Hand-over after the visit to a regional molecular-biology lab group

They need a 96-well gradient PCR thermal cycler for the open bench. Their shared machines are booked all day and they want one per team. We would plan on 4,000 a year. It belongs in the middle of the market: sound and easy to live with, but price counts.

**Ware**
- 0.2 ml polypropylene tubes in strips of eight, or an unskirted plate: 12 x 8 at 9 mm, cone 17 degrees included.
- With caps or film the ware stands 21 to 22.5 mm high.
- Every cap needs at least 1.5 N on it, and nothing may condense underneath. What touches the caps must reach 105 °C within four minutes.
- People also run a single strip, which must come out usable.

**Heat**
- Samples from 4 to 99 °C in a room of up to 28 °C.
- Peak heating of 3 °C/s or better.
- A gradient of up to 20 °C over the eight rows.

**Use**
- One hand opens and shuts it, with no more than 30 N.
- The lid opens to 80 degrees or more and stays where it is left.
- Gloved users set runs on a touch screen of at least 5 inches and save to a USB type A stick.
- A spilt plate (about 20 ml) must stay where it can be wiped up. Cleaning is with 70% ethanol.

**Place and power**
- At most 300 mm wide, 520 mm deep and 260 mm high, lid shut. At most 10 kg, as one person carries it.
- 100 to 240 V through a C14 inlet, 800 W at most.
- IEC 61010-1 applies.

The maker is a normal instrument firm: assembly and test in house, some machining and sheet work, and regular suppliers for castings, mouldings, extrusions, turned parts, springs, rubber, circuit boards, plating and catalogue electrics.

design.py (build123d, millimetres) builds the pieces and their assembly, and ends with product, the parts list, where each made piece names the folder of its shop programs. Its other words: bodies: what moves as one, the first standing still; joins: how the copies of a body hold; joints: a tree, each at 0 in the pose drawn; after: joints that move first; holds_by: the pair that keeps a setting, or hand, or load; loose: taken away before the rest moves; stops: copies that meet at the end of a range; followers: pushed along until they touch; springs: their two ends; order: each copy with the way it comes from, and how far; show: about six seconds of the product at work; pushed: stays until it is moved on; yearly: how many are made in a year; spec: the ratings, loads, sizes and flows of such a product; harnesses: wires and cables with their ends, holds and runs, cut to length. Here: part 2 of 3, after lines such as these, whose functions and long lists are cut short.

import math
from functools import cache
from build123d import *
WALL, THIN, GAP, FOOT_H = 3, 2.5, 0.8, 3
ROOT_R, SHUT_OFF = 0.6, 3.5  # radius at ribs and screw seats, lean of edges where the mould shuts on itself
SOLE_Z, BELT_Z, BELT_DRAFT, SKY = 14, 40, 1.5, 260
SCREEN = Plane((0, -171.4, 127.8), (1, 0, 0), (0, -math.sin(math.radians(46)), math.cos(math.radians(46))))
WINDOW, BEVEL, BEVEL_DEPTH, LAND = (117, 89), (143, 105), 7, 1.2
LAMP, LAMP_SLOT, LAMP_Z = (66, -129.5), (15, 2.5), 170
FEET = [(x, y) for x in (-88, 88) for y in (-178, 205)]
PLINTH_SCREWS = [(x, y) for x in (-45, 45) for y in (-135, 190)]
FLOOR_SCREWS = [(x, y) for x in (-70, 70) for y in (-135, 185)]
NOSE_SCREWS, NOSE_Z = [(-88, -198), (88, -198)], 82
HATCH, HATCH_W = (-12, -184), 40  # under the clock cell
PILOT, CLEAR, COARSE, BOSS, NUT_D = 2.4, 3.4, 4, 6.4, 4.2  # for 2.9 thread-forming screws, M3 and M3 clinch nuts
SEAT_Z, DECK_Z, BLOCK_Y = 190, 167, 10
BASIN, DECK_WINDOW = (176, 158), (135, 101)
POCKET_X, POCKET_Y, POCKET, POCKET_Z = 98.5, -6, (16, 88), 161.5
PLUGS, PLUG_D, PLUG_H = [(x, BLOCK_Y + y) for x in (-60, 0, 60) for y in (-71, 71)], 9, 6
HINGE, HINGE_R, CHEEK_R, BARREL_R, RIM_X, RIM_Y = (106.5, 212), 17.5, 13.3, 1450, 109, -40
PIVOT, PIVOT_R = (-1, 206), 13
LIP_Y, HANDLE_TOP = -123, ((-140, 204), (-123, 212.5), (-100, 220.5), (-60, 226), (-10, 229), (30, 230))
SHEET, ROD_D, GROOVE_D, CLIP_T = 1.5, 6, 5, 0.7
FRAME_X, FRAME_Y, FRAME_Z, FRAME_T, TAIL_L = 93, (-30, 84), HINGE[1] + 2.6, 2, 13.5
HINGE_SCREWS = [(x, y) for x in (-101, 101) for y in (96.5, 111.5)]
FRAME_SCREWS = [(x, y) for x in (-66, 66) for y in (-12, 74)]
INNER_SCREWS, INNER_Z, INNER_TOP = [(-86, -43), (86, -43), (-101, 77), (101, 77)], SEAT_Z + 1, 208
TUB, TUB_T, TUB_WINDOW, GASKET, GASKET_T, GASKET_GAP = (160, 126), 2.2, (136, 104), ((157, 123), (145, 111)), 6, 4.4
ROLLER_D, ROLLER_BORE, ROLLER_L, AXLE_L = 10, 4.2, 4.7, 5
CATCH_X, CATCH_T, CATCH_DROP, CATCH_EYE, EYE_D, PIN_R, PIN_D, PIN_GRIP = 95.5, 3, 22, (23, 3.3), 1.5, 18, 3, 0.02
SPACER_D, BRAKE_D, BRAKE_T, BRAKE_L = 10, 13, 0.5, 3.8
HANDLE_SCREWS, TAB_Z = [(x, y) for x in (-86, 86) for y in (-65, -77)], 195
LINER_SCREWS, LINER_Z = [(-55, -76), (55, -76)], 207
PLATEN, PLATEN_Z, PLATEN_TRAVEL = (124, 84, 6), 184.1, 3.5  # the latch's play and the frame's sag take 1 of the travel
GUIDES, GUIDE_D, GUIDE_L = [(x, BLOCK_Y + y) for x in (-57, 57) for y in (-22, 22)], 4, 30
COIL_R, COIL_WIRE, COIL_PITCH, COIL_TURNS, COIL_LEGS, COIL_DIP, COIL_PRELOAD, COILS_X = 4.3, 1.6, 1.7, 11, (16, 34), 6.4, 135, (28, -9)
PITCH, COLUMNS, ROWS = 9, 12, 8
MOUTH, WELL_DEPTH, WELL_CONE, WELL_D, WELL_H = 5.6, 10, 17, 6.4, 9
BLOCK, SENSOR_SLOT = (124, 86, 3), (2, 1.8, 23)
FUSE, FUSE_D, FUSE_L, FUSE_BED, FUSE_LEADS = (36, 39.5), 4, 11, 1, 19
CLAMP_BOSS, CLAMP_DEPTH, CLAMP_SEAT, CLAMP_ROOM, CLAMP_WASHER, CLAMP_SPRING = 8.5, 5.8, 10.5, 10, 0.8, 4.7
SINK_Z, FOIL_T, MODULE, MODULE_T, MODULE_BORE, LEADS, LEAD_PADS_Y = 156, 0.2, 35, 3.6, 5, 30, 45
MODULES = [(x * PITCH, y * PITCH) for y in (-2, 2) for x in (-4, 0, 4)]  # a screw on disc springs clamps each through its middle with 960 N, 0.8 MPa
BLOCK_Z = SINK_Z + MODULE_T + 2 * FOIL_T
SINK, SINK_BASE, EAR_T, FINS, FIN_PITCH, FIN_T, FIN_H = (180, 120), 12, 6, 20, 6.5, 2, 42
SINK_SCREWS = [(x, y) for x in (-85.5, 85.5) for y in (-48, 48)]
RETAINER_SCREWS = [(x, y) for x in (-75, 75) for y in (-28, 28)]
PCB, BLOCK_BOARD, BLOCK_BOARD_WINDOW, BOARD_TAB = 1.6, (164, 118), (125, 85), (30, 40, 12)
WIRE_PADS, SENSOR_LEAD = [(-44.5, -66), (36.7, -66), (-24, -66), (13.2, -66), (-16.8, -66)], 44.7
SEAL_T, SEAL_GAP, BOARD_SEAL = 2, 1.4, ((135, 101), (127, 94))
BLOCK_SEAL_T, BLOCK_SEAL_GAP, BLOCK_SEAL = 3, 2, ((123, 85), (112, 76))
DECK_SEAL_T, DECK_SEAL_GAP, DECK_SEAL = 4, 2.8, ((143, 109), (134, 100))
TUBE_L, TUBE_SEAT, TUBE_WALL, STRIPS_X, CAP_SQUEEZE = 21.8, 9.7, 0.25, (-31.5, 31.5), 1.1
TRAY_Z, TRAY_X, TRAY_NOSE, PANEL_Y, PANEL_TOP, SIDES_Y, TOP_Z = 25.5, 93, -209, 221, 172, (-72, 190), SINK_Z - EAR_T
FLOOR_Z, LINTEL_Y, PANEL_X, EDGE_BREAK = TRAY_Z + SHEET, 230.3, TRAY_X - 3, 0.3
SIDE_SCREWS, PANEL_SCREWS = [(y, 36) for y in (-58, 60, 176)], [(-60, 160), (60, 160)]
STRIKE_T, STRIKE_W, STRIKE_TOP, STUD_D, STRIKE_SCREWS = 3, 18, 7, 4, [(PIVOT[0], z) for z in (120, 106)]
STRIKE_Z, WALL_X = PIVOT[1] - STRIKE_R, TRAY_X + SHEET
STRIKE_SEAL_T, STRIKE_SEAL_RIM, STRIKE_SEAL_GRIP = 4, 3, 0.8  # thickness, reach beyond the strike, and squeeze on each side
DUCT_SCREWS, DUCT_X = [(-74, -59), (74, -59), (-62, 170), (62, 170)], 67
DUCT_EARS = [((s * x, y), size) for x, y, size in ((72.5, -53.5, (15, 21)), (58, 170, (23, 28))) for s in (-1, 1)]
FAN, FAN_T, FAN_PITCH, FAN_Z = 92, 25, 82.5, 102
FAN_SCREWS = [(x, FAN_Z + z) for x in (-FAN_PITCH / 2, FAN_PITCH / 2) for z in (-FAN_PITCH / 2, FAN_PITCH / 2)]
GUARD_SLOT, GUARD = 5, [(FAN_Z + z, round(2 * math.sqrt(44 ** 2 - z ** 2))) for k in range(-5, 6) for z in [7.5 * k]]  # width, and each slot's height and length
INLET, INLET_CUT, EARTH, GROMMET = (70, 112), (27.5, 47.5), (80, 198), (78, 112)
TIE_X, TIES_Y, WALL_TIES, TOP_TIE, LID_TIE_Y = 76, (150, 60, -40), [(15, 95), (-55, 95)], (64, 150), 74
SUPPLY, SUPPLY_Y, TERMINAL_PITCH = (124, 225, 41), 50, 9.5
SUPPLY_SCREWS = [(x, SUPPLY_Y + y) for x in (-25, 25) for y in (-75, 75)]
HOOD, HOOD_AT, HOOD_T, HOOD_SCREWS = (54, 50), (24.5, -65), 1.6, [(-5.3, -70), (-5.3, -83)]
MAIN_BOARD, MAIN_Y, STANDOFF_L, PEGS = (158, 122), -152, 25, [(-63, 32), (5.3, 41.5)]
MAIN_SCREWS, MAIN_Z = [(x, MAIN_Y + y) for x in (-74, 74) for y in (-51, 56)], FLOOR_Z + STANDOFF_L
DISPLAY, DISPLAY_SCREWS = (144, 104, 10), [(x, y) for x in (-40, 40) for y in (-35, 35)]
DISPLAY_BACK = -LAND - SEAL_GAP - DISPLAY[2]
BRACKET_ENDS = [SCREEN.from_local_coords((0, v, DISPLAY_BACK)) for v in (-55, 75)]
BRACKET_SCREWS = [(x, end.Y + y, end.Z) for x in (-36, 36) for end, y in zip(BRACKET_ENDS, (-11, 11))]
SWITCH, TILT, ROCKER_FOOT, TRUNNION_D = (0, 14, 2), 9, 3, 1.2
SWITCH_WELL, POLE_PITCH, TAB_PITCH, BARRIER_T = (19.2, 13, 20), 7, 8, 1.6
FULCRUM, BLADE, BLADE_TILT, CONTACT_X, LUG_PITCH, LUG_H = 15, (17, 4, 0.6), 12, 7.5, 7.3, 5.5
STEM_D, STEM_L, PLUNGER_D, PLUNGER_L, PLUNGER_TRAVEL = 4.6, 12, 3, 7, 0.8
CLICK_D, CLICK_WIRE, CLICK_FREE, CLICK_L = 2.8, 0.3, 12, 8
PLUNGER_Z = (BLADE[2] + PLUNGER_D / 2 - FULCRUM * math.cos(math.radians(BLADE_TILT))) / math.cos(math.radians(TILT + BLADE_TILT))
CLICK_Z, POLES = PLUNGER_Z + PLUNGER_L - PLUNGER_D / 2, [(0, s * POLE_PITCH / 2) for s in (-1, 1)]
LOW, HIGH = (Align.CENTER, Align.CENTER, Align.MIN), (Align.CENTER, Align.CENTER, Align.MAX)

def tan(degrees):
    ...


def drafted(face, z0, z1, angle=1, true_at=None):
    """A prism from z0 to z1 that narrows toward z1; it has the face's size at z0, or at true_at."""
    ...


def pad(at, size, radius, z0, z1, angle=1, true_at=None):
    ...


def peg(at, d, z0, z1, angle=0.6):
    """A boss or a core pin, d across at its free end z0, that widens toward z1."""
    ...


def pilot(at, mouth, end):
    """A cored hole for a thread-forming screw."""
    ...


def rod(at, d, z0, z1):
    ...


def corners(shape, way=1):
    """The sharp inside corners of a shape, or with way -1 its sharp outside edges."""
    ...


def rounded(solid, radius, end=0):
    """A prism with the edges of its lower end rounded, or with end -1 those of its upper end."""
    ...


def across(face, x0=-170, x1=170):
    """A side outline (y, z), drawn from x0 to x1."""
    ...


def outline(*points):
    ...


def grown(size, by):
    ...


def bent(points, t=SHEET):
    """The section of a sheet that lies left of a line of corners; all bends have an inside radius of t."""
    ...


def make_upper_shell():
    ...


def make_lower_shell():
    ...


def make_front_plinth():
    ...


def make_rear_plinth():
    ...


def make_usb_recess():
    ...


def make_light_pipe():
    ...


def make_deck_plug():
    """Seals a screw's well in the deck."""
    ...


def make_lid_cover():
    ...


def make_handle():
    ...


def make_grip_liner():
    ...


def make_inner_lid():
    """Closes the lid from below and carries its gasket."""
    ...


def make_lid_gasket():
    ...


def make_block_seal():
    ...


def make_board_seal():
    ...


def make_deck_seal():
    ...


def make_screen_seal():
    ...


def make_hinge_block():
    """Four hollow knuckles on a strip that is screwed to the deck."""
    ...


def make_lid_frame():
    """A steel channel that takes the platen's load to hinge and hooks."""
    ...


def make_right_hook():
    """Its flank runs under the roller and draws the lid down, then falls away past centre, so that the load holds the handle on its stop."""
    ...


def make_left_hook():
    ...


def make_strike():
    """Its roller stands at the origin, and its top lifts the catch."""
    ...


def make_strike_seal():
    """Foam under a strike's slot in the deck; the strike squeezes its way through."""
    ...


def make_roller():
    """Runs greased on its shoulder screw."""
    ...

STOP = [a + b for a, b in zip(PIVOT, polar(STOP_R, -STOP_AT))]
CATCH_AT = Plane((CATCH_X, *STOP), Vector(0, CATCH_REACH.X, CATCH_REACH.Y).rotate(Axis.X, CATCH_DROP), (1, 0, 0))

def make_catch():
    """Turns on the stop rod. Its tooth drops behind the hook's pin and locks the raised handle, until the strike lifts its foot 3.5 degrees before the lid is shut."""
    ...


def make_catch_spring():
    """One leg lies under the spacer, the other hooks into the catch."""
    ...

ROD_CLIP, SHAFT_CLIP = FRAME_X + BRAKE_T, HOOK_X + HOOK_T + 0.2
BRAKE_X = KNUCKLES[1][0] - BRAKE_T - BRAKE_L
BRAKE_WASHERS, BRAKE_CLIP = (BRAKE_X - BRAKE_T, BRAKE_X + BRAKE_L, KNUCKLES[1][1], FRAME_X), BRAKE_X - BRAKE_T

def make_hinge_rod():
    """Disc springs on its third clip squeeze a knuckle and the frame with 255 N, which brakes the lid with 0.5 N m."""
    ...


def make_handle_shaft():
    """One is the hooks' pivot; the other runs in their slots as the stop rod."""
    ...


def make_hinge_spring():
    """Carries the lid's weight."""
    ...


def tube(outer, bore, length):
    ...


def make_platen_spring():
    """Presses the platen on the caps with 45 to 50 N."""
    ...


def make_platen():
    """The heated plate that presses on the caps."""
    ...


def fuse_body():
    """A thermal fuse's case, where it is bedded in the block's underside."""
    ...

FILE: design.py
def make_block():
    """96 wells for 0.2 ml PCR tubes at the ANSI/SLAS 4 pitch."""
    top, (width, depth, start) = BLOCK[2] + WELL_H, SENSOR_SLOT
    with BuildPart() as block:
        with BuildSketch():
            RectangleRounded(*BLOCK[:2], 4)
        extrude(amount=BLOCK[2])
        with BuildSketch():  # a boss between four wells takes each clamp screw in a blind thread
            with Locations(MODULES):
                Rectangle(PITCH, PITCH)
                with PolarLocations(PITCH / 2, 4):
                    Circle(1.25, mode=Mode.SUBTRACT)
        extrude(amount=CLAMP_BOSS)
        with Locations((0, 0, top)), GridLocations(PITCH, PITCH, COLUMNS, ROWS):
            Cylinder(WELL_D / 2, WELL_H, align=HIGH)
            Cone(MOUTH / 2 - WELL_DEPTH * tan(WELL_CONE / 2), MOUTH / 2, WELL_DEPTH, align=HIGH, mode=Mode.SUBTRACT)
        add([rod(at, d, 0, deep) for at in MODULES for d, deep in ((3, CLAMP_DEPTH), (2.5, CLAMP_DEPTH + 0.8))], mode=Mode.SUBTRACT)
        add([Rot(Z=turn) * fuse_body() for turn in (0, 180)], mode=Mode.SUBTRACT)
        with BuildSketch():  # a thermistor lies over each row of modules
            with Locations((0, start + 20), (0, -start - 20)):
                SlotCenterToCenter(40, width, rotation=90)
        extrude(amount=depth, mode=Mode.SUBTRACT)
    return block.part


def sink_section(stock=0):
    """Corners of the extruded section, with its top face at 0."""
    half = (FINS - 1) * FIN_PITCH / 2
    fins = [(k * FIN_PITCH - half + dx, -SINK_BASE - dz) for k in range(FINS) for dx, dz in ((-FIN_T / 2 - 0.3, 0), (0.2 - FIN_T / 2, FIN_H), (FIN_T / 2 - 0.2, FIN_H), (FIN_T / 2 + 0.3, 0))]
    x = SINK[0] / 2
    return [(x, stock), (-x, stock), (-x, -EAR_T), (fins[0][0], -EAR_T), *fins, (fins[-1][0], -EAR_T), (x, -EAR_T)]


def make_heat_sink():
    """An extruded comb that hangs in the bridge by its ears."""
    with BuildPart() as sink:
        with BuildSketch(Plane.XZ):
            Polygon(*sink_section(), align=None)
        extrude(amount=SINK[1] / 2, both=True)
        with Locations(SINK_SCREWS + MODULES):
            Hole(CLEAR / 2)
        with Locations(RETAINER_SCREWS):
            Hole(1.5)
        add([rod(at, CLAMP_ROOM, -SINK_BASE - FIN_H, -CLAMP_SEAT) for at in MODULES], mode=Mode.SUBTRACT)
    return sink.part


def make_block_board():
    """Lies round the modules and joins their leads."""
    x, width, reach = BOARD_TAB
    with BuildPart() as board:
        with BuildSketch() as shape:
            Rectangle(*BLOCK_BOARD)
            with Locations((-x, -BLOCK_BOARD[1] / 2), (x, -BLOCK_BOARD[1] / 2)):
                Rectangle(width, 2 * reach)
            Rectangle(*BLOCK_BOARD_WINDOW, mode=Mode.SUBTRACT)
            fillet(shape.vertices(), 1)
            with Locations(RETAINER_SCREWS):
                Circle(1.6, mode=Mode.SUBTRACT)
            with Locations(WIRE_PADS[:2]), Locations((0, 0), (7.8, 0)):  # for the power leads
                Circle(2.15 / 2, mode=Mode.SUBTRACT)
        extrude(amount=PCB)
    return board.part


RETAINER_FOOT, RETAINER_FLANGE, RETAINER_ROOF = SINK_Z + PCB + SEAL_GAP, DECK_Z - WALL - DECK_SEAL_GAP, BLOCK_Z + BLOCK[2] + BLOCK_SEAL_GAP


def make_retainer():
    """Squeezes the two seals that keep condensate from the modules; its flange presses a third under the deck."""
    foot, roof = RETAINER_FOOT, RETAINER_ROOF
    with BuildPart() as frame:
        add(pad((0, 0), grown(DECK_WINDOW, -0.5), 4.5, foot, DECK_Z))
        add(pad((0, 0), grown(DECK_SEAL[0], 0.5), 9, foot, RETAINER_FLANGE))
        add([pad((x - math.copysign(3, x), y), (16, 14), 3, foot, RETAINER_FLANGE) for x, y in RETAINER_SCREWS])
        add([peg(at, 7, SINK_Z + PCB, foot + 1, 1) for at in RETAINER_SCREWS])
        add([pad((0, 0), grown(BOARD_SEAL[1], 0.5), 2, foot - 1, roof), *(rod(at, CLEAR, SINK_Z, DECK_Z) for at in RETAINER_SCREWS)], mode=Mode.SUBTRACT)
        add(pad((0, 0), (COLUMNS * PITCH + 2, ROWS * PITCH + 2), 3, DECK_Z + 1, roof - 1), mode=Mode.SUBTRACT)
    return frame.part


POSTS, POST_H = [(x, y) for x in (-58, 58) for y in (-38, 38)], PLATEN_Z - CAP_SQUEEZE - DECK_Z


def make_support_ring():
    """Its posts end below the caps, and take the platen only when a few tubes give under it."""
    opening = (COLUMNS * PITCH, ROWS * PITCH)
    with BuildPart() as support:
        add(pad((0, 0), (140, 100), 8, 0, 2))
        add(pad((0, 0), grown(opening, 2.4), 4, 1, 9))
        add([pad(at, (9, 9), 2, 1, POST_H, 2) for at in POSTS])
        fillet(corners(support.part), 1)
        add([pad((k * 6, y), (1.4, 4), 0.3, 1, 7) for k in range(-8, 9) for y in (-38.5, 38.5)])
        fillet(corners(support.part), ROOT_R)
        add([pad((0, 0), opening, 2, 20, -1, 1, 0), *(rounded(pad(at, (5, 5), 1.4, -1, POST_H - 2, 2), ROOT_R, -1) for at in POSTS)], mode=Mode.SUBTRACT)
    return support.part


def bent_tray():
    """The chassis' floor and rear panel."""
    rim = 44
    with BuildPart() as tray:
        add(across(bent([(SIDES_Y[0], TRAY_Z), (PANEL_Y, TRAY_Z), (PANEL_Y, PANEL_TOP), (LINTEL_Y, PANEL_TOP)]), -PANEL_X, PANEL_X))
        add(Solid.extrude(Plane.XZ.offset(-SIDES_Y[0]) * bent([(-TRAY_X, rim), (-TRAY_X, TRAY_Z), (TRAY_X, TRAY_Z), (TRAY_X, rim)]), (0, SIDES_Y[1] - SIDES_Y[0], 0)))
        with BuildSketch(Plane.XY.offset(TRAY_Z)):
            with Locations((0, TRAY_NOSE)):
                RectangleRounded(162, 150, 4, align=(Align.CENTER, Align.MIN))
        extrude(amount=SHEET)
        with BuildSketch(Plane.XY.offset(TRAY_Z)):
            with Locations(FLOOR_SCREWS + MAIN_SCREWS):
                Circle(NUT_D / 2)
            with Locations(SUPPLY_SCREWS):
                Circle(2.25)
            with Locations(HOOD_SCREWS):
                Circle(CLEAR / 2)
            with Locations(EARTH):
                Circle(STUD_D / 2)
            with Locations(HATCH):
                RectangleRounded(HATCH_W, HATCH_W, 5)
            with Locations([(s * TIE_X + dx, y) for s in (-1, 1) for dx in (-4, 4) for y in TIES_Y]):  # bridges for cable ties
                SlotOverall(7, 3, rotation=90)
        extrude(amount=SHEET, mode=Mode.SUBTRACT)
        with BuildSketch(Plane.XZ.offset(-PANEL_Y)):
            with Locations(INLET):
                RectangleRounded(*INLET_CUT, 1.5)
            with Locations(FAN_SCREWS):
                Circle(2.9)
            with Locations(PANEL_SCREWS):
                Circle(CLEAR / 2)
            for z, length in GUARD:
                with Locations((0, z)):
                    SlotOverall(length, GUARD_SLOT)
        extrude(amount=SHEET, mode=Mode.SUBTRACT)
        with BuildSketch(Plane.YZ):
            with Locations(SIDE_SCREWS):
                Circle(NUT_D / 2)
        extrude(amount=TRAY_X, both=True, mode=Mode.SUBTRACT)
    return tray.part


def make_tray():
    """A hand that feels for the switch meets the fan's guard and the lintel: their edges are broken."""
    with BuildPart() as tray:
        add(bent_tray())
        panel, lintel = tray.faces().filter_by(Axis.Y).sort_by(Axis.Y)[-2:]
        chamfer(panel.inner_wires().filter_by_position(Axis.X, -FAN_PITCH / 4, FAN_PITCH / 4).edges() + lintel.edges(), EDGE_BREAK)
    return tray.part


def make_bridge():
    """Carries the thermal stack, the deck and the strikes."""
    x, foot, back = TRAY_X + SHEET, 30, PANEL_Y - SHEET
    with BuildPart() as bridge:
        add(Solid.extrude(Plane.XZ.offset(-SIDES_Y[0]) * bent([(x, foot), (x, TOP_Z), (-x, TOP_Z), (-x, foot)]), (0, SIDES_Y[1] - SIDES_Y[0], 0)))
        add(across(bent([(SIDES_Y[1] - 10, TOP_Z - SHEET), (back, TOP_Z - SHEET), (back, 168)]), -85, 85))
        with BuildSketch(Plane.XY.offset(TOP_Z)):
            with Locations((0, BLOCK_Y)):
                RectangleRounded(2 * DUCT_X - 3, SINK[1] + 2, 2)
                with Locations((-BOARD_TAB[0], -SINK[1] / 2), (BOARD_TAB[0], -SINK[1] / 2)):
                    RectangleRounded(BOARD_TAB[1] + 4, 28, 3)
                with Locations(SINK_SCREWS):
                    Circle(NUT_D / 2)
            with Locations(PLUGS + DUCT_SCREWS):
                Circle(NUT_D / 2)
            with Locations(GROMMET):
                Circle(8)
            with Locations(TOP_TIE), Locations((0, -4), (0, 4)):
                SlotOverall(7, 3)
        extrude(amount=-SHEET, mode=Mode.SUBTRACT)
        with BuildSketch(Plane.YZ):
            with Locations((100, 90)):
                RectangleRounded(140, 80, 8)
            with Locations(SIDE_SCREWS):
                Circle(CLEAR / 2)
            with Locations(STRIKE_SCREWS):
                Circle(NUT_D / 2)
            with Locations(WALL_TIES), Locations((0, -4), (0, 4)):
                SlotOverall(7, 3)
        extrude(amount=x, both=True, mode=Mode.SUBTRACT)
        with BuildSketch(Plane.XZ.offset(-back)):
            with Locations(PANEL_SCREWS):
                Circle(NUT_D / 2)
        extrude(amount=SHEET, mode=Mode.SUBTRACT)
    return bridge.part


DUCT_Z = TOP_Z - SHEET


def duct_form(inset):
    """A trough from under the fins to the fan, 30 clear of the supply's own fan."""
    front, back, fins = BLOCK_Y - SINK[1] / 2 - 5 * inset, PANEL_Y - SHEET - FAN_T - 0.5, SINK_Z - SINK_BASE - FIN_H - 3.5 + inset
    mouth, sill, knee, end = FAN / 2 + 4, FAN_Z - FAN / 2 - 1.5 + inset, BLOCK_Y + SINK[1] / 2 + 2, back + 5 * inset
    with BuildSketch() as sides:
        Polygon(*[(s * (x - inset), y) for s in (1, -1) for x, y in ((DUCT_X + THIN, -80), (DUCT_X + THIN, knee), (mouth, back - 8), (mouth, 230))[::s]], align=None)
        fillet(sides.vertices().filter_by_position(Axis.Y, knee, back), 15)
    with BuildSketch() as floor:
        Polygon((front - 1 - 1.5 * inset, 160), (front, fins), (155 + 0.75 * inset, fins), (170 + 0.75 * inset, sill), (end - 1.5, sill), (end + 2 * inset, 160), align=None)
        fillet(floor.vertices().sort_by(Axis.X)[3], 3 * THIN - inset)
        fillet(floor.vertices().sort_by(Axis.X)[2], 2 * THIN + inset)
    with BuildPart() as form:
        add(drafted(sides.face(), DUCT_Z + inset, 40, SHUT_OFF, DUCT_Z) & across(floor.face()))
        fillet(corners(form.part, -1).filter_by_position(Axis.Y, front + 1, end - 2).filter_by_position(Axis.Z, 0, fins + 1), 1.5 * THIN - inset)
    return form.part


def make_duct():
    with BuildPart() as duct:
        add(duct_form(0))
        add([pad(at, size, 3, DUCT_Z, DUCT_Z - THIN) for at, size in DUCT_EARS])
        fillet(corners(duct.part).filter_by(Plane.XY), THIN / 2)
        add([duct_form(THIN), *(rod(at, CLEAR, DUCT_Z - 4, DUCT_Z) for at in DUCT_SCREWS)], mode=Mode.SUBTRACT)
    return duct.part


HOOD_Z = FLOOR_Z + SUPPLY[2] + 0.4


def hood_form(inset):
    """Roof and two walls, drawn on past the open sides."""
    box = pad(Vector(HOOD_AT) + (5, 5), grown(HOOD, 5 - inset), 4 - inset, FLOOR_Z - inset, HOOD_Z + HOOD_T - inset, 1, FLOOR_Z)
    return rounded(box, 1.5 * HOOD_T - inset, -1)


def hood_hollow():
    """Open toward the mains lead, and cut back to clear the supply."""
    front, right = SUPPLY_Y - SUPPLY[1] / 2 - 0.5, HOOD_AT[0] + HOOD[0] / 2 - 3
    ends = outline((-50, front), (right, front), (right, -130), (100, -130), (100, 0), (-50, 0))
    return hood_form(HOOD_T) + drafted(ends, FLOOR_Z - HOOD_T, HOOD_Z, SHUT_OFF, HOOD_Z)


def make_terminal_hood():
    """Roofs the supply's mains terminals, and walls them off from the low voltage."""
    with BuildPart() as hood:
        add(hood_form(0) & pad(Vector(HOOD_AT) - (5, 5), grown(HOOD, 5), 3, FLOOR_Z, HOOD_Z + 2 * HOOD_T))
        add([peg(at, BOSS, FLOOR_Z + 10, FLOOR_Z) for at in HOOD_SCREWS])
        fillet(corners(hood.part), HOOD_T / 2)
        add([hood_hollow(), *(pilot(at, FLOOR_Z, FLOOR_Z + 8.5) for at in HOOD_SCREWS)], mode=Mode.SUBTRACT)
    return hood.part


def make_screen_bracket():
    """Presses the screen on its seal; wide holes let the squeeze be set."""
    low, high = BRACKET_ENDS
    with BuildPart() as bracket:
        add(across(bent([(high.Y + 17, high.Z), (high.Y, high.Z), (low.Y, low.Z), (low.Y - 17, low.Z)]), -47, 47))
        add([rod(at, COARSE, at[2] - 3, at[2] + 1) for at in BRACKET_SCREWS], mode=Mode.SUBTRACT)
        with BuildSketch(SCREEN.offset(DISPLAY_BACK)):
            RectangleRounded(60, 70, 6)
            with Locations(DISPLAY_SCREWS):
                Circle(CLEAR / 2)
        extrude(amount=-SHEET, mode=Mode.SUBTRACT)
    return bracket.part


def make_main_board():
    """Its USB type A socket stands behind the recess."""
    with BuildPart() as board:
        with BuildSketch():
            RectangleRounded(*MAIN_BOARD, 3)
            with Locations([(x, y - MAIN_Y) for x, y in MAIN_SCREWS]):
                Circle(1.6, mode=Mode.SUBTRACT)
            with Locations(PEGS):  # key the power sockets
                Circle(0.9, mode=Mode.SUBTRACT)
        extrude(amount=PCB)
    return board.part


# Bought parts
def screw(d, length, head, high, point=0.0, socket=0):
    """Pan head with a cross recess, or cap head with a hexagon socket."""
    with BuildPart() as part:
        Cylinder(head / 2, high, align=LOW)
        fillet(part.edges().group_by(Axis.Z)[-1], 0.2 if socket else high / 2)
        Cylinder(d / 2, length - point, align=HIGH)
        if point:
            with Locations((0, 0, -length)):
                Cone(d / 10, d / 2, point, align=LOW)
        with BuildSketch(Plane.XY.offset(high)):
            if socket:
                RegularPolygon(socket / 2, 6, major_radius=False)
            else:
                Rectangle(head / 2, d / 5)
                Rectangle(d / 5, head / 2)
        extrude(amount=-high / 2, mode=Mode.SUBTRACT)
    return part.part


def tapping_screw(d, length):
    return screw(d, length, round(1.9 * d, 1), round(0.83 * d, 1), 0.8 * d)


def shoulder_screw(length):
    with BuildPart() as part:
        with Locations((0, 0, length)):
            add(screw(GUIDE_D, length, 6, 3, socket=2))
        Cylinder(1.5, 4, align=HIGH)
    return part.part


def make_clip():
    with BuildPart() as clip:
        add(tube(11, GROOVE_D, CLIP_T))
        Box(6, 4.1, 2, align=(Align.MIN, Align.CENTER, Align.CENTER), mode=Mode.SUBTRACT)
    return clip.part


def hexagon(flats, length, bore, stud=0):
    with BuildPart() as part:
        with BuildSketch():
            RegularPolygon(flats / 2, 6, major_radius=False)
        extrude(amount=length)
        add(rod((0, 0), bore, max(length - 6, 0), length), mode=Mode.SUBTRACT)
        if stud:
            Cylinder(bore / 2, stud, align=HIGH)
    return part.part


def make_clinch_nut():
    with BuildPart() as nut:
        Cylinder(3.15, 1.5, align=LOW)
        Cylinder(NUT_D / 2, 0.9, align=HIGH)
        Hole(1.5)
    return nut.part


def make_dowel():
    with BuildPart() as dowel:
        Cylinder(PIN_D / 2, 8, align=LOW)
        chamfer(dowel.edges().filter_by(GeomType.CIRCLE), 0.3)
    return dowel.part


def make_foot():
    return Solid.make_cone(8, 6.7, FOOT_H, Plane(Plane.XY.origin, z_dir=(0, 0, -1)))


def make_grommet():
    with BuildPart() as grommet:
        with Locations((0, 0, -2)):
            add(tube(20, 12, SHEET + 4))
        add(tube(22, 16, SHEET), mode=Mode.SUBTRACT)
    return grommet.part


def make_foil():
    with BuildPart() as foil:
        Box(110, 74, FOIL_T, align=LOW)
        with Locations(MODULES):
            Hole(2)
    return foil.part


def make_module():
    """With plus on its lead at -x, it cools its upper face."""
    with BuildPart() as module:
        Box(MODULE, MODULE, MODULE_T, align=LOW)
        Hole(MODULE_BORE / 2)
        with Locations([(x, MODULE / 2 - 0.1, PCB - FOIL_T) for x in (-LEADS / 2, LEADS / 2)]):
            Box(1, LEAD_PADS_Y + 1.5 - MODULES[-1][1] - MODULE / 2, 1, align=(Align.CENTER, Align.MIN, Align.MIN))
    return module.part


def make_thermistor():
    with BuildPart() as sensor:
        with Locations((0, SENSOR_SLOT[2] + 4, 0.1)):
            Box(SENSOR_SLOT[0] - 0.1, 5, SENSOR_SLOT[1] - 0.15, align=LOW)
        for x in (-0.65, 0.65):
            add(across(bent([(SENSOR_SLOT[2] + 5, 0.7), (SENSOR_LEAD - 0.2, 0.7), (SENSOR_LEAD - 0.2, SINK_Z + PCB - BLOCK_Z)], 0.4), x - 0.2, x + 0.2))
    return sensor.part


def make_thermal_fuse():
    (x, y), z = FUSE, FUSE_BED - FUSE_D / 2
    with BuildPart() as fuse:
        add(fuse_body())
        with Locations((x, y, z)):
            Box(FUSE_LEADS + 1, 1, 1)
        with Locations([(x + s * FUSE_LEADS / 2, LEAD_PADS_Y, z + 0.5) for s in (-1, 1)]):
            Box(1, LEAD_PADS_Y - y, 1, align=(Align.CENTER, Align.MAX, Align.MAX))
            Box(1, 1, BLOCK_Z + z + 0.5 - SINK_Z - PCB, align=HIGH)
    return fuse.part


def make_heater():
    with BuildPart() as heater:
        Box(104, 76, 0.3, align=LOW)
        with Locations((0, 18, 0)):
            Box(14, 24, 4, align=LOW)  # thermistor, thermal fuse and the roots of the leads
    return heater.part


def make_tube_strip():
    """Eight capped thin-walled 0.2 ml tubes. Their cones lie in the wells as a self-releasing taper: only the platen presses them in."""
    tip = MOUTH / 2 - TUBE_SEAT * tan(WELL_CONE / 2)
    cone, t = (3 - tip) / tan(WELL_CONE / 2), TUBE_WALL
    with BuildPart() as one:
        with BuildSketch(Plane.XZ):
            Polygon((0, 0), (tip, 0), (3, cone), (3, 20), (3.5, 20), (3.5, TUBE_L), (0, TUBE_L), align=None)
            Polygon((0, t), (tip - t, t), (3 - t, cone), (3 - t, TUBE_L - 2 * t), (0, TUBE_L - 2 * t), align=None, mode=Mode.SUBTRACT)
        revolve()
    with BuildPart() as strip:
        with GridLocations(0, PITCH, 1, ROWS):
            add(one.part)
        with Locations((0, 0, 20.5)):
            Box(2, (ROWS - 1) * PITCH, 0.6)
    return strip.part


def make_display():
    with BuildPart() as display:
        Box(*DISPLAY, align=LOW)
        Box(12, 8, 4, align=HIGH)  # socket
        add([rod(at, 3, 0, 6) for at in DISPLAY_SCREWS], mode=Mode.SUBTRACT)
    return display.part


def make_led():
    with BuildPart() as led:
        Cylinder(1.5, 5.1, align=LOW)
        fillet(led.edges().group_by(Axis.Z)[-1], 1.4)
        Cylinder(1.9, 1, align=LOW)
        with Locations((-1.25, 0), (1.25, 0)):
            Box(0.5, 0.5, 4, align=HIGH)
    return led.part


def terminal_x(k):
    """From the left: three +V, three -V, PE, N, L."""
    return 3 - SUPPLY[0] / 2 + (k + 0.5) * TERMINAL_PITCH


def make_supply():
    front, h = -SUPPLY[1] / 2, SUPPLY[2]
    with BuildPart() as supply:
        Box(*SUPPLY[:2], 1.5, align=LOW)
        with Locations((0, 8.5)):
            Box(SUPPLY[0], SUPPLY[1] - 17, h, align=LOW)
        with Locations((terminal_x(4), front + 9.5)):
            Box(9 * TERMINAL_PITCH, 15, h - 13, align=LOW)
        with Locations([(terminal_x(k - 0.5), front + 9.5) for k in range(10)]):
            Box(1.5, 15, h - 5, align=LOW)
        with Locations((0, -30, h)), GridLocations(0, 10, 1, 9):
            Box(100, 4, 2, mode=Mode.SUBTRACT)
        add(rod((0, -front - 38), 60, h - 1, h), mode=Mode.SUBTRACT)  # its fan
        add([rod((x, y - SUPPLY_Y), 4, 0, 4) for x, y in SUPPLY_SCREWS], mode=Mode.SUBTRACT)
    return supply.part


def make_inlet():
    """IEC 60320 C14, with fuse drawer and switch."""
    pins = [(-7, -15.5), (7, -15.5), (0, -11.5)]
    middle, half, floor = Plane(SWITCH, (1, 0, 0), (0, -1, 0)), SWITCH_WELL[0] / 2, -SWITCH_WELL[2]
    ridge = -ROCKER_FOOT / math.cos(math.radians(TILT))
    with BuildPart() as inlet:
        with BuildSketch():
            RectangleRounded(31, 51.5, 2)
        extrude(amount=3)
        with BuildSketch():
            RectangleRounded(*grown(INLET_CUT, -0.2), 2.3)
        extrude(amount=-24)
        with BuildSketch(Plane.XY.offset(3)):
            with Locations((0, -13.5)):
                Polygon((-12.3, -8.3), (12.3, -8.3), (12.3, 3.3), (7.3, 8.3), (-7.3, 8.3), (-12.3, 3.3), align=None)
        extrude(amount=-16.5, mode=Mode.SUBTRACT)
        with Locations((0, 0, -14)), Locations(pins):
            Box(2, 4, 15.5, align=LOW)
        with Locations((0, 0, -24)), Locations(pins + [(s * TAB_PITCH / 2, SWITCH[1] + y) for s in (-1, 1) for x, y in POLES]):
            Box(0.8, 4.8, 16)
        with Locations(SWITCH):
            Box(*SWITCH_WELL[:2], 2 * SWITCH_WELL[2], mode=Mode.SUBTRACT)
            Cylinder(TRUNNION_D / 2 + 0.05, SWITCH_WELL[1] + 2, rotation=(90, 0, 0), mode=Mode.SUBTRACT)
        with BuildSketch(middle):  # the barrier between the poles; its roof stops the rocker both ways
            Polygon((-half, floor), (half, floor), (half, ridge - half * tan(TILT)), (0, ridge), (-half, ridge - half * tan(TILT)), align=None)
        extrude(amount=BARRIER_T / 2, both=True)
        with BuildSketch(*(middle.offset(y) for x, y in POLES)):  # each pole's fixed contact, fulcrum and rest
            for x in (-CONTACT_X, 0, CONTACT_X):
                Polygon((x - 1, floor), (x + 1, floor), (x, -FULCRUM - abs(x) * tan(BLADE_TILT)), align=None)
        extrude(amount=BLADE[1] / 2 + 0.3, both=True)
        with Locations(SWITCH), Locations(on(POLES, floor)), GridLocations(0, BLADE[1], 1, 2):  # ears that keep the blades on their fulcrums
            Box(0.8, 0.6, SWITCH_WELL[2] - FULCRUM + 1, align=LOW)
        with BuildSketch(Plane.XZ):
            for s in (-1, 1):
                Polygon((s * 13.25, -SHEET - 0.1), (s * 14.5, -SHEET - 0.1), (s * 13.25, -8.5), align=None)
        extrude(amount=4, both=True)
        with BuildSketch(Plane.XY.offset(3)):
            Rectangle(24, 8)
            Rectangle(23, 7, mode=Mode.SUBTRACT)
        extrude(amount=-1.5, mode=Mode.SUBTRACT)
    return inlet.part


def make_rocker():
    """A hollow stem over each pole guides a spring and its plunger."""
    with BuildPart() as rocker:
        with BuildSketch(Plane.XZ):
            Polygon((-8.8, 3.2), (0, 1.8), (8.8, 3.2), (8.2, -ROCKER_FOOT), (-8.2, -ROCKER_FOOT), align=None)
        extrude(amount=6.3, both=True)
        Cylinder(TRUNNION_D / 2, SWITCH_WELL[1] + 1.6, rotation=(90, 0, 0))
        with Locations(POLES):
            Cylinder(STEM_D / 2, STEM_L, align=HIGH)
        add([rod(at, PLUNGER_D + 0.1, -STEM_L, CLICK_Z + CLICK_L) for at in POLES], mode=Mode.SUBTRACT)
    return rocker.part


def make_rocker_spring():
    """Presses a plunger on its blade."""
    return tube(CLICK_D, CLICK_D - 2 * CLICK_WIRE, CLICK_L)


def make_rocker_plunger():
    """Climbs the blade against its spring, and tips it over the fulcrum with a click."""
    with BuildPart() as plunger:
        Cylinder(PLUNGER_D / 2, PLUNGER_L - PLUNGER_D / 2, align=LOW)
        Sphere(PLUNGER_D / 2, arc_size2=0, align=HIGH)
    return plunger.part


def make_contact_blade():
    """One pole's see-saw. The rocker's stem meets its lugs, and so breaks a contact that sticks."""
    with BuildPart() as blade:
        Box(*BLADE, align=LOW)
        with GridLocations(LUG_PITCH, 0, 2, 1):
            Box(BLADE[2], BLADE[1], LUG_H, align=LOW)
        with GridLocations(0, BLADE[1], 1, 2):
            Box(1.2, 1, BLADE[2], align=LOW, mode=Mode.SUBTRACT)
    return blade.part


def make_fan():
    with BuildPart() as fan:
        with BuildSketch(Plane.XY, Plane.XY.offset(FAN_T - 4)):
            RectangleRounded(FAN, FAN, 4)
        extrude(amount=4)
        Cylinder(FAN / 2 - 0.2, FAN_T, align=LOW)
        Hole(44.1)
        Cylinder(18.5, 3, align=LOW)
        Box(90, 4, 3, align=LOW)
        Box(4, 90, 3, align=LOW)
        with GridLocations(FAN_PITCH, FAN_PITCH, 2, 2):
            Hole(2.15)
    return fan.part


def make_fan_rotor():
    with BuildPart() as rotor:
        with Locations((0, 0, 3.4)):
            Cylinder(18.5, 21, align=LOW)
        with PolarLocations(29, 7), Locations(Location((0, 0, 14), (45, 0, 0))):
            Box(26, 20, 1.2)
    return rotor.part


def on(points, z, turn=(0, 0, 0)):
    return [Location((p[0], p[1], z), turn) for p in points]


def outward(x, y, z):
    """Both sides, z axis pointing away from the middle."""
    return [Location((s * x, y, z), (0, s * 90, 0)) for s in (-1, 1)]


UP, REAR, RIGHT, STACK = (180, 0, 0), (-90, 0, 0), (0, 90, 0), Pos(0, BLOCK_Y)
CLAMP_Z = SINK_Z - CLAMP_SEAT
STRIP_Z = BLOCK_Z + BLOCK[2] + WELL_H - TUBE_SEAT
INLET_AT, FAN_AT = Plane((INLET[0], PANEL_Y, INLET[1]), (-1, 0, 0), (0, 1, 0)).location, Location((0, PANEL_Y - SHEET, FAN_Z), (90, 0, 0))
ROCKER_AT, BLADE_AT = INLET_AT * Location(SWITCH, (0, -TILT, 0)), INLET_AT * Pos(SWITCH) * Location((0, 0, -FULCRUM), (0, BLADE_TILT, 0))
DISPLAY_AT = SCREEN.offset(DISPLAY_BACK).location

if __name__ == "__main__":
    case_screw, frame_screw, fan_screw = tapping_screw(2.9, 9.5), tapping_screw(2.9, 8), tapping_screw(5.5, 9.5)
    m3x6, m3x10, m4x5, clamp_screw = screw(3, 6, 5.6, 2.4), screw(3, 10, 5.6, 2.4), screw(4, 5, 8, 3.1), screw(3, 25, 5.5, 3, socket=2.5)
    foot, plug, clip, guide, shaft, fuse = make_foot(), make_deck_plug(), make_clip(), shoulder_screw(GUIDE_L), make_handle_shaft(), make_thermal_fuse()
    strike, strike_seal, roller, roller_screw = make_strike(), make_strike_seal(), make_roller(), shoulder_screw(AXLE_L)
    coil, spring, foil, module, sensor, strip = make_hinge_spring(), make_platen_spring(), make_foil(), make_module(), make_thermistor(), make_tube_strip()
    spacer, brake_washer, clamp_washer, clamp_spring = tube(SPACER_D, 6.2, 5.5), tube(BRAKE_D, 6.2, BRAKE_T), tube(9, 3.2, CLAMP_WASHER), tube(8, 3.2, CLAMP_SPRING)
    nut, standoff = make_clinch_nut(), hexagon(5.5, STANDOFF_L, 3, 6)
    rocker_spring, plunger, blade = make_rocker_spring(), make_rocker_plunger(), make_contact_blade()
    assembly = Compound(children=[
        Location() * make_upper_shell(),  # Upper shell-1
        Location() * make_lower_shell(),  # Lower shell-1
        Location() * make_front_plinth(),  # Front plinth-1
        Location() * make_rear_plinth(),  # Rear plinth-1
        *[p * foot for p in on(FEET, FOOT_H)],  # Foot
        *[p * case_screw for p in on(PLINTH_SCREWS, SOLE_Z - THIN, UP)],  # Plinth screw
        *[p * case_screw for p in on(NOSE_SCREWS, NOSE_Z - THIN, UP)],  # Nose screw
        *[p * m3x6 for p in on(FLOOR_SCREWS, TRAY_Z - THIN, UP)],  # Floor screw
        *[p * m3x6 for p in on(PLUGS, TOP_Z + THIN)],  # Deck screw
        *[p * plug for p in on(PLUGS, DECK_Z)],  # Deck plug
        Location() * make_usb_recess(),  # USB recess-1
        Location() * make_light_pipe(),  # Light pipe-1
        Location((LAMP[0], LAMP[1] + 6.9, LAMP_Z - 0.5), (90, 0, 0)) * make_led(),  # Status LED-1
        DISPLAY_AT * make_display(),  # Touch screen-1
        SCREEN.offset(-LAND - SEAL_GAP).location * make_screen_seal(),  # Screen seal-1
        Location() * make_screen_bracket(),  # Screen bracket-1
        *[DISPLAY_AT * p * m3x6 for p in on(DISPLAY_SCREWS, -SHEET, UP)],  # Screen screw
        *[Location((x, y, z - SHEET), UP) * case_screw for x, y, z in BRACKET_SCREWS],  # Bracket screw
        Location() * make_tray(),  # Tray-1

        *[p * nut for p in on(FLOOR_SCREWS, FLOOR_Z) + on(MAIN_SCREWS, TRAY_Z, UP)],  # Tray nut
        *[p * Location((0, 0, 0), UP) * nut for y, z in SIDE_SCREWS for p in outward(TRAY_X - SHEET, y, z)],  # Side nut
        Location() * make_bridge(),  # Bridge-1
        *[p * nut for p in on(DUCT_SCREWS, TOP_Z) + on(PLUGS + [(x, BLOCK_Y + y) for x, y in SINK_SCREWS], DUCT_Z, UP)],  # Bridge nut
        *[Location((x, PANEL_Y - 2 * SHEET, z), (90, 0, 0)) * nut for x, z in PANEL_SCREWS],  # Panel nut
        *[p * Location((0, 0, 0), UP) * nut for y, z in STRIKE_SCREWS for p in outward(TRAY_X, y, z)],  # Strike nut
        *[p * m3x6 for y, z in SIDE_SCREWS for p in outward(WALL_X, y, z)],  # Side screw
        *[Location((x, PANEL_Y, z), REAR) * m3x6 for x, z in PANEL_SCREWS],  # Panel screw
        Location() * make_duct(),  # Duct-1
        *[p * m3x6 for p in on(DUCT_SCREWS, DUCT_Z - THIN, UP)],  # Duct screw
        Pos(*GROMMET, DUCT_Z) * make_grommet(),  # Grommet-1
        FAN_AT * make_fan(),  # Fan-1
        FAN_AT * make_fan_rotor(),  # Fan rotor-1
        *[Location((x, PANEL_Y, z), REAR) * fan_screw for x, z in FAN_SCREWS],  # Fan screw
        INLET_AT * make_inlet(),  # Mains inlet-1
        ROCKER_AT * make_rocker(),  # Mains rocker-1
        *[ROCKER_AT * p * rocker_spring for p in on(POLES, CLICK_Z)],  # Rocker spring
        *[ROCKER_AT * p * plunger for p in on(POLES, PLUNGER_Z)],  # Rocker plunger
        *[BLADE_AT * p * blade for p in on(POLES, 0)],  # Contact blade
        Pos(*EARTH, TRAY_Z) * rod((0, 0), STUD_D, 0, 12),  # Earth stud-1
        Pos(*EARTH, FLOOR_Z + 2) * (hexagon(7, 4.6, 4) + tube(10, 4, 0.8)),  # Earth nut-1
        Pos(0, SUPPLY_Y, FLOOR_Z) * make_supply(),  # Power supply-1
        *[p * m4x5 for p in on(SUPPLY_SCREWS, TRAY_Z, UP)],  # Supply screw
        Location() * make_terminal_hood(),  # Terminal hood-1
        *[p * case_screw for p in on(HOOD_SCREWS, TRAY_Z, UP)],  # Hood screw
        *[p * standoff for p in on(MAIN_SCREWS, FLOOR_Z)],  # Standoff
        Pos(0, MAIN_Y, MAIN_Z) * make_main_board(),  # Main board-1
        *[p * m3x6 for p in on(MAIN_SCREWS, MAIN_Z + PCB)],  # Board screw
        Pos(0, BLOCK_Y, SINK_Z) * make_heat_sink(),  # Heat sink-1
        *[STACK * p * m3x10 for p in on(SINK_SCREWS, SINK_Z)],  # Sink screw
        Pos(0, BLOCK_Y, SINK_Z) * make_block_board(),  # Block board-1
        *[Pos(0, BLOCK_Y, z) * foil for z in (SINK_Z, BLOCK_Z - FOIL_T)],  # Graphite foil
        *[Location((x, BLOCK_Y + y, SINK_Z + FOIL_T), 180 * (y < 0)) * module for x, y in MODULES],  # Peltier module
        Pos(0, BLOCK_Y, BLOCK_Z) * make_block(),  # Block-1
        *[Location((0, BLOCK_Y, BLOCK_Z), turn) * sensor for turn in (180, 0)],  # Thermistor
        *[Location((0, BLOCK_Y, BLOCK_Z), turn) * fuse for turn in (180, 0)],  # Thermal fuse
        *[STACK * p * clamp_washer for p in on(MODULES, CLAMP_Z, UP)],  # Clamp washer
        *[STACK * p * clamp_spring for p in on(MODULES, CLAMP_Z - CLAMP_WASHER, UP)],  # Clamp spring
        *[STACK * p * clamp_screw for p in on(MODULES, CLAMP_Z - CLAMP_WASHER - CLAMP_SPRING, UP)],  # Clamp screw, thread lock
        Pos(0, BLOCK_Y, BLOCK_Z + BLOCK[2]) * make_block_seal(),  # Block seal-1
        Pos(0, BLOCK_Y, SINK_Z + PCB) * make_board_seal(),  # Board seal-1
        STACK * make_retainer(),  # Retainer-1
        *[STACK * p * m3x10 for p in on(RETAINER_SCREWS, RETAINER_FLANGE)],  # Retainer screw
        Pos(0, BLOCK_Y, RETAINER_FLANGE) * make_deck_seal(),  # Deck seal-1
        Pos(0, BLOCK_Y, DECK_Z) * make_support_ring(),  # Support ring-1
        *[Pos(x, BLOCK_Y, STRIP_Z) * strip for x in STRIPS_X],  # Tube strip
        *[Plane((s * WALL_X, PIVOT[0], STRIKE_Z), (0, s, 0), (s, 0, 0)).location * strike for s in (-1, 1)],  # Strike
        *[Pos(s * (WALL_X + STRIKE_T / 2), PIVOT[0], POCKET_Z - THIN - STRIKE_SEAL_T) * strike_seal for s in (-1, 1)],  # Strike seal
        *[p * roller for p in outward(WALL_X + STRIKE_T, PIVOT[0], STRIKE_Z)],  # Roller
        *[p * roller_screw for p in outward(WALL_X + STRIKE_T, PIVOT[0], STRIKE_Z)],  # Roller screw
        *[p * m3x6 for y, z in STRIKE_SCREWS for p in outward(WALL_X + STRIKE_T, y, z)],  # Strike screw
        Location() * make_hinge_block(),  # Hinge block-1
        *[p * case_screw for p in on(HINGE_SCREWS, SEAT_Z - WALL, UP)],  # Hinge screw
        Location((0, *HINGE), RIGHT) * make_hinge_rod(),  # Hinge rod-1
        *[p * clip for p in outward(ROD_CLIP, *HINGE)],  # Hinge clip
        *[Pos(x, *HINGE) * coil for x in COILS_X],  # Hinge spring
        Location((-7.5, *HINGE), RIGHT) * tube(SPACER_D, 6.2, 15),  # Coil spacer-1
        *[Location((x, *HINGE), RIGHT) * brake_washer for x in BRAKE_WASHERS],  # Brake washer
        Location((BRAKE_X, *HINGE), RIGHT) * tube(12.5, 6.2, BRAKE_L),  # Brake spring-1
        Location((BRAKE_CLIP - CLIP_T, *HINGE), RIGHT) * clip,  # Brake clip-1
        Location() * make_lid_frame(),  # Lid frame-1
        Location() * make_lid_cover(),  # Lid cover-1
        *[p * frame_screw for p in on(FRAME_SCREWS, FRAME_Z, UP)],  # Frame screw
        Location() * make_inner_lid(),  # Inner lid-1
        *[p * case_screw for p in on(INNER_SCREWS, INNER_TOP - THIN, UP)],  # Inner lid screw
        Pos(0, BLOCK_Y, DECK_Z + GASKET_GAP - GASKET_T) * make_lid_gasket(),  # Lid gasket-1
        Pos(0, BLOCK_Y, PLATEN_Z) * make_platen(),  # Platen-1
        Pos(0, BLOCK_Y, PLATEN_Z + PLATEN[2]) * make_heater(),  # Lid heater-1
        *[p * guide for p in on(GUIDES, PLATEN_Z + PLATEN[2])],  # Guide screw
        *[p * spring for p in on(GUIDES, PLATEN_Z + PLATEN[2])],  # Platen spring
        *[Location((0, *at), RIGHT) * shaft for at in (PIVOT, STOP)],  # Handle shaft
        *[p * spacer for p in outward(FRAME_X, *PIVOT) + outward(FRAME_X, *STOP)[:1]],  # Spacer
        *[p * clip for at in (PIVOT, STOP) for p in outward(SHAFT_CLIP, *at)],  # Shaft clip
        CATCH_AT.location * make_catch(),  # Catch-1
        CATCH_AT.location * make_catch_spring(),  # Catch spring-1
        Location((CATCH_X - 0.5, PIVOT[0], PIVOT[1] - PIN_R), RIGHT) * make_dowel(),  # Catch pin-1
        Location() * make_left_hook(),  # Left hook-1
        Location() * make_right_hook(),  # Right hook-1
        Location() * make_handle(),  # Handle-1
        *[p * case_screw for p in on(HANDLE_SCREWS, TAB_Z, UP)],  # Handle screw
        Location() * make_grip_liner(),  # Grip liner-1
        *[p * case_screw for p in on(LINER_SCREWS, LINER_Z - 2, UP)],  # Liner screw
    ])

IVORY, GREEN, BLACK, RESIN = "#e6e3d8 plastic", "#0f9655 plastic", "black plastic", "PC-ABS V0"
MADE = {"Upper shell": (RESIN, IVORY), "Lower shell": (RESIN, IVORY), "Lid cover": (RESIN, IVORY), "Handle": (RESIN, IVORY), "Hinge block": ("PBT-GF30", IVORY),
        "Front plinth": (RESIN, GREEN), "Rear plinth": (RESIN, GREEN), "Grip liner": (RESIN, GREEN), "USB recess": (RESIN, GREEN), "Support ring": ("PBT-GF30", GREEN),
        "Light pipe": ("PC", "#35e08a plastic"),
        "Deck plug": ("silicone", "#e6e3d8 rubber"), "Inner lid": ("PBT-GF30 V0", IVORY), "Retainer": ("PPS-GF40", BLACK), "Duct": (RESIN, BLACK), "Terminal hood": (RESIN, BLACK),
        **dict.fromkeys(("Screen seal", "Block seal", "Board seal", "Deck seal", "Strike seal", "Lid gasket"), ("foam", "black rubber")),  # closed-cell silicone sponge, good to 200 C
        **dict.fromkeys(("Tray", "Bridge", "Screen bracket", "Lid frame"), ("galvanised steel DX51D", "zinc steel")),
        **dict.fromkeys(("Left hook", "Right hook", "Strike", "Catch"), ("mild steel S235", "zinc steel")),
        **dict.fromkeys(("Hinge rod", "Handle shaft"), ("stainless steel 303", "stainless steel")), "Roller": ("stainless steel 420", "stainless steel"),
        **dict.fromkeys(("Hinge spring", "Catch spring"), ("spring steel", "blackened steel")), "Platen spring": ("stainless steel 304", "stainless steel"),
        **dict.fromkeys(("Block", "Platen"), ("aluminium 6061-T6", "aluminium")), "Heat sink": ("aluminium 6063-T6", "aluminium"),
        **dict.fromkeys(("Main board", "Block board"), ("FR4", "green plastic"))}
NUTS = {"Tray nut": (8, "Tray-1"), "Side nut": (6, "Tray-1"), "Bridge nut": (14, "Bridge-1"), "Panel nut": (2, "Bridge-1"), "Strike nut": (4, "Bridge-1")}
STANDARD = {"Foot": "FOOT 16x3", "Frame screw": "TAPPING 2.9x8", "Fan screw": "TAPPING 5.5x9.5", "Supply screw": "ISO7045 M4x5",
            **{f"{name} screw": "TAPPING 2.9x9.5" for name in ("Plinth", "Nose", "Bracket", "Hinge", "Inner lid", "Handle", "Liner", "Hood")},
            **{f"{name} screw": "ISO7045 M3x6" for name in ("Floor", "Deck", "Screen", "Side", "Panel", "Duct", "Board", "Strike")},
            "Sink screw": "ISO7045 M3x10", "Retainer screw": "ISO7045 M3x10", "Earth stud": "STUD M4x12", "Status LED": "LED 3",
            **dict.fromkeys(("Hinge clip", "Shaft clip", "Brake clip"), "DIN6799 5"), **dict.fromkeys(NUTS, "CLINCH M3")}
CLAMP = "Clamp screw, thread lock"
FAN_UNIT = "axial fan 92 x 92 x 25, 24 V 0.45 A, 6000 rpm, 170 m3/h, 170 Pa"
INLET_UNIT = f"IEC appliance inlet with switch and fuse, C14, 10 A, snap-in, 1.5 mm; two-pole rocker 5 N, on plunger springs of free length {CLICK_FREE}, 0.66 N/mm"


def unit(name, material, finish, grams, *threads, **more):
    """A bought unit; a thread is (male, d, from, to)."""
    listed = [{"male": male, "d": d, "pitch": {3: 0.5, 4: 0.7}[d], "from": list(a), "to": list(b)} for male, d, a, b in threads]
    return {"bought": name, "material": material, "finish": finish, "grams": grams, **({"threads": listed} if listed else {}), **more}


def copies(name, count):
    return [f"{name}-{k + 1}" for k in range(count)]


def put(what, way, travel=30):
    return {"put": [what] if isinstance(what, str) else what, "from": list(way), "travel": travel}


def both_sides(name, travel=20, count=2, way=1):
    return [put(copies(name, count)[k::2], (s * way, 0, 0), travel) for k, s in enumerate((-1, 1))]


def act(name, joint, grip, at, by, *curve):
    return {"act": name, "joint": joint, "from": curve[0][0], "to": curve[-1][0], "grip": grip, "at": at, "hold": "Lower shell-1", "by": by, "curve": [list(p) for p in curve], "source": "worked"}


ABOVE, BELOW, AHEAD, BEHIND, BESIDE = (0, 0, 1), (0, 0, -1), (0, -1, 0), (0, 1, 0), (1, 0, 0)
LATCH = [["Left hook-1", "Roller-1"], ["Right hook-1", "Roller-2"], *copies("Platen spring", 4)]
LID_SPRINGS = [*copies("Hinge spring", 2), "Brake spring-1", ["Brake washer-3", "Lid frame-1"], ["Brake washer-4", "Lid frame-1"]]
PLATEN_PARTS = ["Platen-1", "Lid heater-1", *copies("Guide screw", 4)]
LID_PARTS = ["Lid frame-1", "Lid cover-1", "Inner lid-1", "Lid gasket-1", "Catch spring-1", *copies("Handle shaft", 2), *copies("Spacer", 3),
             *(c for name in ("Frame screw", "Inner lid screw", "Platen spring", "Shaft clip") for c in copies(name, 4))]
HANDLE_PARTS = ["Handle-1", "Grip liner-1", "Left hook-1", "Right hook-1", "Catch pin-1", *copies("Handle screw", 4), *copies("Liner screw", 2)]
SENSORS = copies("Thermistor", 2) + copies("Thermal fuse", 2)
GRIP = [0, LIP_Y + 3, 211]
CLICK_SPRINGS, PLUNGERS, BLADES, POLE_NAMES = copies("Rocker spring", 2), copies("Rocker plunger", 2), copies("Contact blade", 2), ("neutral", "live")


def socket(ref):
    return {"board": "Main board-1", "ref": ref}


def pads(ref):
    return {"board": "Block board-1", "ref": ref, "out": list(BELOW), "after": "Block board-1"}


def end(on, by, at, out, **more):
    return {"on": on, "by": by, "at": list(at), "out": list(out), **more}


def terminals(first, count):
    seats = {str(k + 1): [terminal_x(first + k), SUPPLY_Y - SUPPLY[1] / 2 + 9.5, FLOOR_Z + SUPPLY[2] - 13] for k in range(count)}
    return end("Power supply-1", "ring M4", (terminal_x(first + (count - 1) / 2), *seats["1"][1:]), AHEAD, pins=seats, row=list(ABOVE))


def tabs(up, pitch=0):
    """IEC 60320 C14: seen from outside with the earth pin up, L is the left pin."""
    return end("Mains inlet-1", "spade 4.8", (INLET[0], PANEL_Y - 28, INLET[1] + up), AHEAD, **({"pitch": pitch, "row": [-1, 0, 0]} if pitch else {}))


def switch_tabs(side):
    """The fulcrums' tabs on side -1, the fixed contacts' on side 1; L is the upper pole."""
    return end("Mains inlet-1", "spade 4.8", (INLET[0] + side * TAB_PITCH / 2, PANEL_Y - 28, INLET[1] + SWITCH[1]), AHEAD, pitch=POLE_PITCH, row=list(BELOW))


def at_pole(place, at, z=0):
    return list((place * Pos(*at, z)).position)


def floor_ties(side, lift):
    return {f"t{k}": {"tie": "Tray-1", "at": [side * TIE_X, y, FLOOR_Z + lift], "along": list(AHEAD)} for k, y in enumerate(TIES_Y)}


def pairs(a, b, nets, size, amps, first=1):
    """Wires from the pins of a, counted from first, to the pins of b."""
    return [[net, f"{a}.{first + k}", f"{b}.{k + 1}", f"{size} {colour}", amps] for k, (net, colour) in enumerate(n.split(":") for n in nets.split())]


def lid_wires(a, b):
    return pairs(a, b, "HEAT+:red HEAT-:blue", "AWG22 silicone", 4) + [[net, f"{a}.{k}", f"{b}.{k}", "AWG26 silicone white", 0.001] for k, net in ((3, "TL"), (4, "GND"))]


LID_PLUG = (20, TOP_TIE[1], TOP_Z + 4)
MAINS_AMPS = 6  # on 115 V
HARNESSES = [
    {"name": "Links", "after": "Mains inlet-1", "ends": {"fuse": tabs(-15.5, 14), "switch": switch_tabs(-1)},
     "runs": [["fuse", 53, [60, 165, 110], "switch"]], "wires": pairs("fuse", "switch", "L0:brown N0:blue", "AWG18 600 V", MAINS_AMPS)},
    {"name": "Mains", "after": "Mains inlet-1",
     "ends": {"switch": switch_tabs(1), "earth": tabs(-11.5), "stud": end("Earth stud-1", "ring M4", (*EARTH, FLOOR_Z), AHEAD), "ac": terminals(6, 3)},
     "holds": {**floor_ties(1, 3), "y": {"at": [TIE_X, 168, 62], "along": list(BELOW)}},
     "runs": [["switch", 85, [80, 162, 110], "y"], ["earth", 47, "y"], ["y", 42, "t0"], ["stud", 73, "t0"],
              {"via": ["t0", 91, "t1", 101, "t2", 120, [70, -72, 32], [40, -82, 42], [16, -82, 54], "ac"], "cover": "sleeve"}],
     "wires": [["L", "switch.1", "ac.3", "AWG18 600 V brown", MAINS_AMPS], ["N", "switch.2", "ac.2", "AWG18 600 V blue", MAINS_AMPS],
               ["PE", "earth.1", "stud.1", "AWG18 600 V green-yellow"], ["PE", "stud.1", "ac.1", "AWG18 600 V green-yellow"]]},
    {"name": "Supply", "after": "Terminal hood-1", "ends": {"dc": terminals(0, 6), "in": socket("J1")},
     "runs": [["dc", 120, [-32, -86, 72], [-50, -100, 105], "in"]], "wires": pairs("dc", "in", "GND:black " * 3, "AWG16", 7.2, 4) + pairs("in", "dc", "+24V:red " * 3, "AWG16", 7.2, 4)},
    {"name": "Fan", "after": "Mains inlet-1", "ends": {"fan": end("Fan-1", "lead", (0.2 - FAN / 2, PANEL_Y - 10, FAN_Z), (-1, 0, 0)), "out": socket("J4")}, "holds": floor_ties(-1, 1.2),
     "runs": [["fan", 115, [-70, 195, 60], "t0", 91, "t1", 101, "t2", 110, [-76, -78, 50], [-72, -92, 82], "out"]], "wires": pairs("fan", "out", "FAN+:red FAN-:black", "AWG24", 0.45)},
    {"name": "Modules", "after": "@stack", "ends": {"out": socket("J2"), "left": pads("J1"), "right": pads("J2")},
     "runs": [{"via": ["out", 105, pair], "cover": "ties"} for pair in ("left", "right")],
     "wires": [[net, f"out.{k + 1}", pad, f"AWG16 silicone {colour}", 9.5] for k, (net, pad, colour) in enumerate((("B+", "left.1", "orange"), ("B-", "right.2", "grey"), ("A+", "right.1", "red"), ("A-", "left.2", "black")))]},
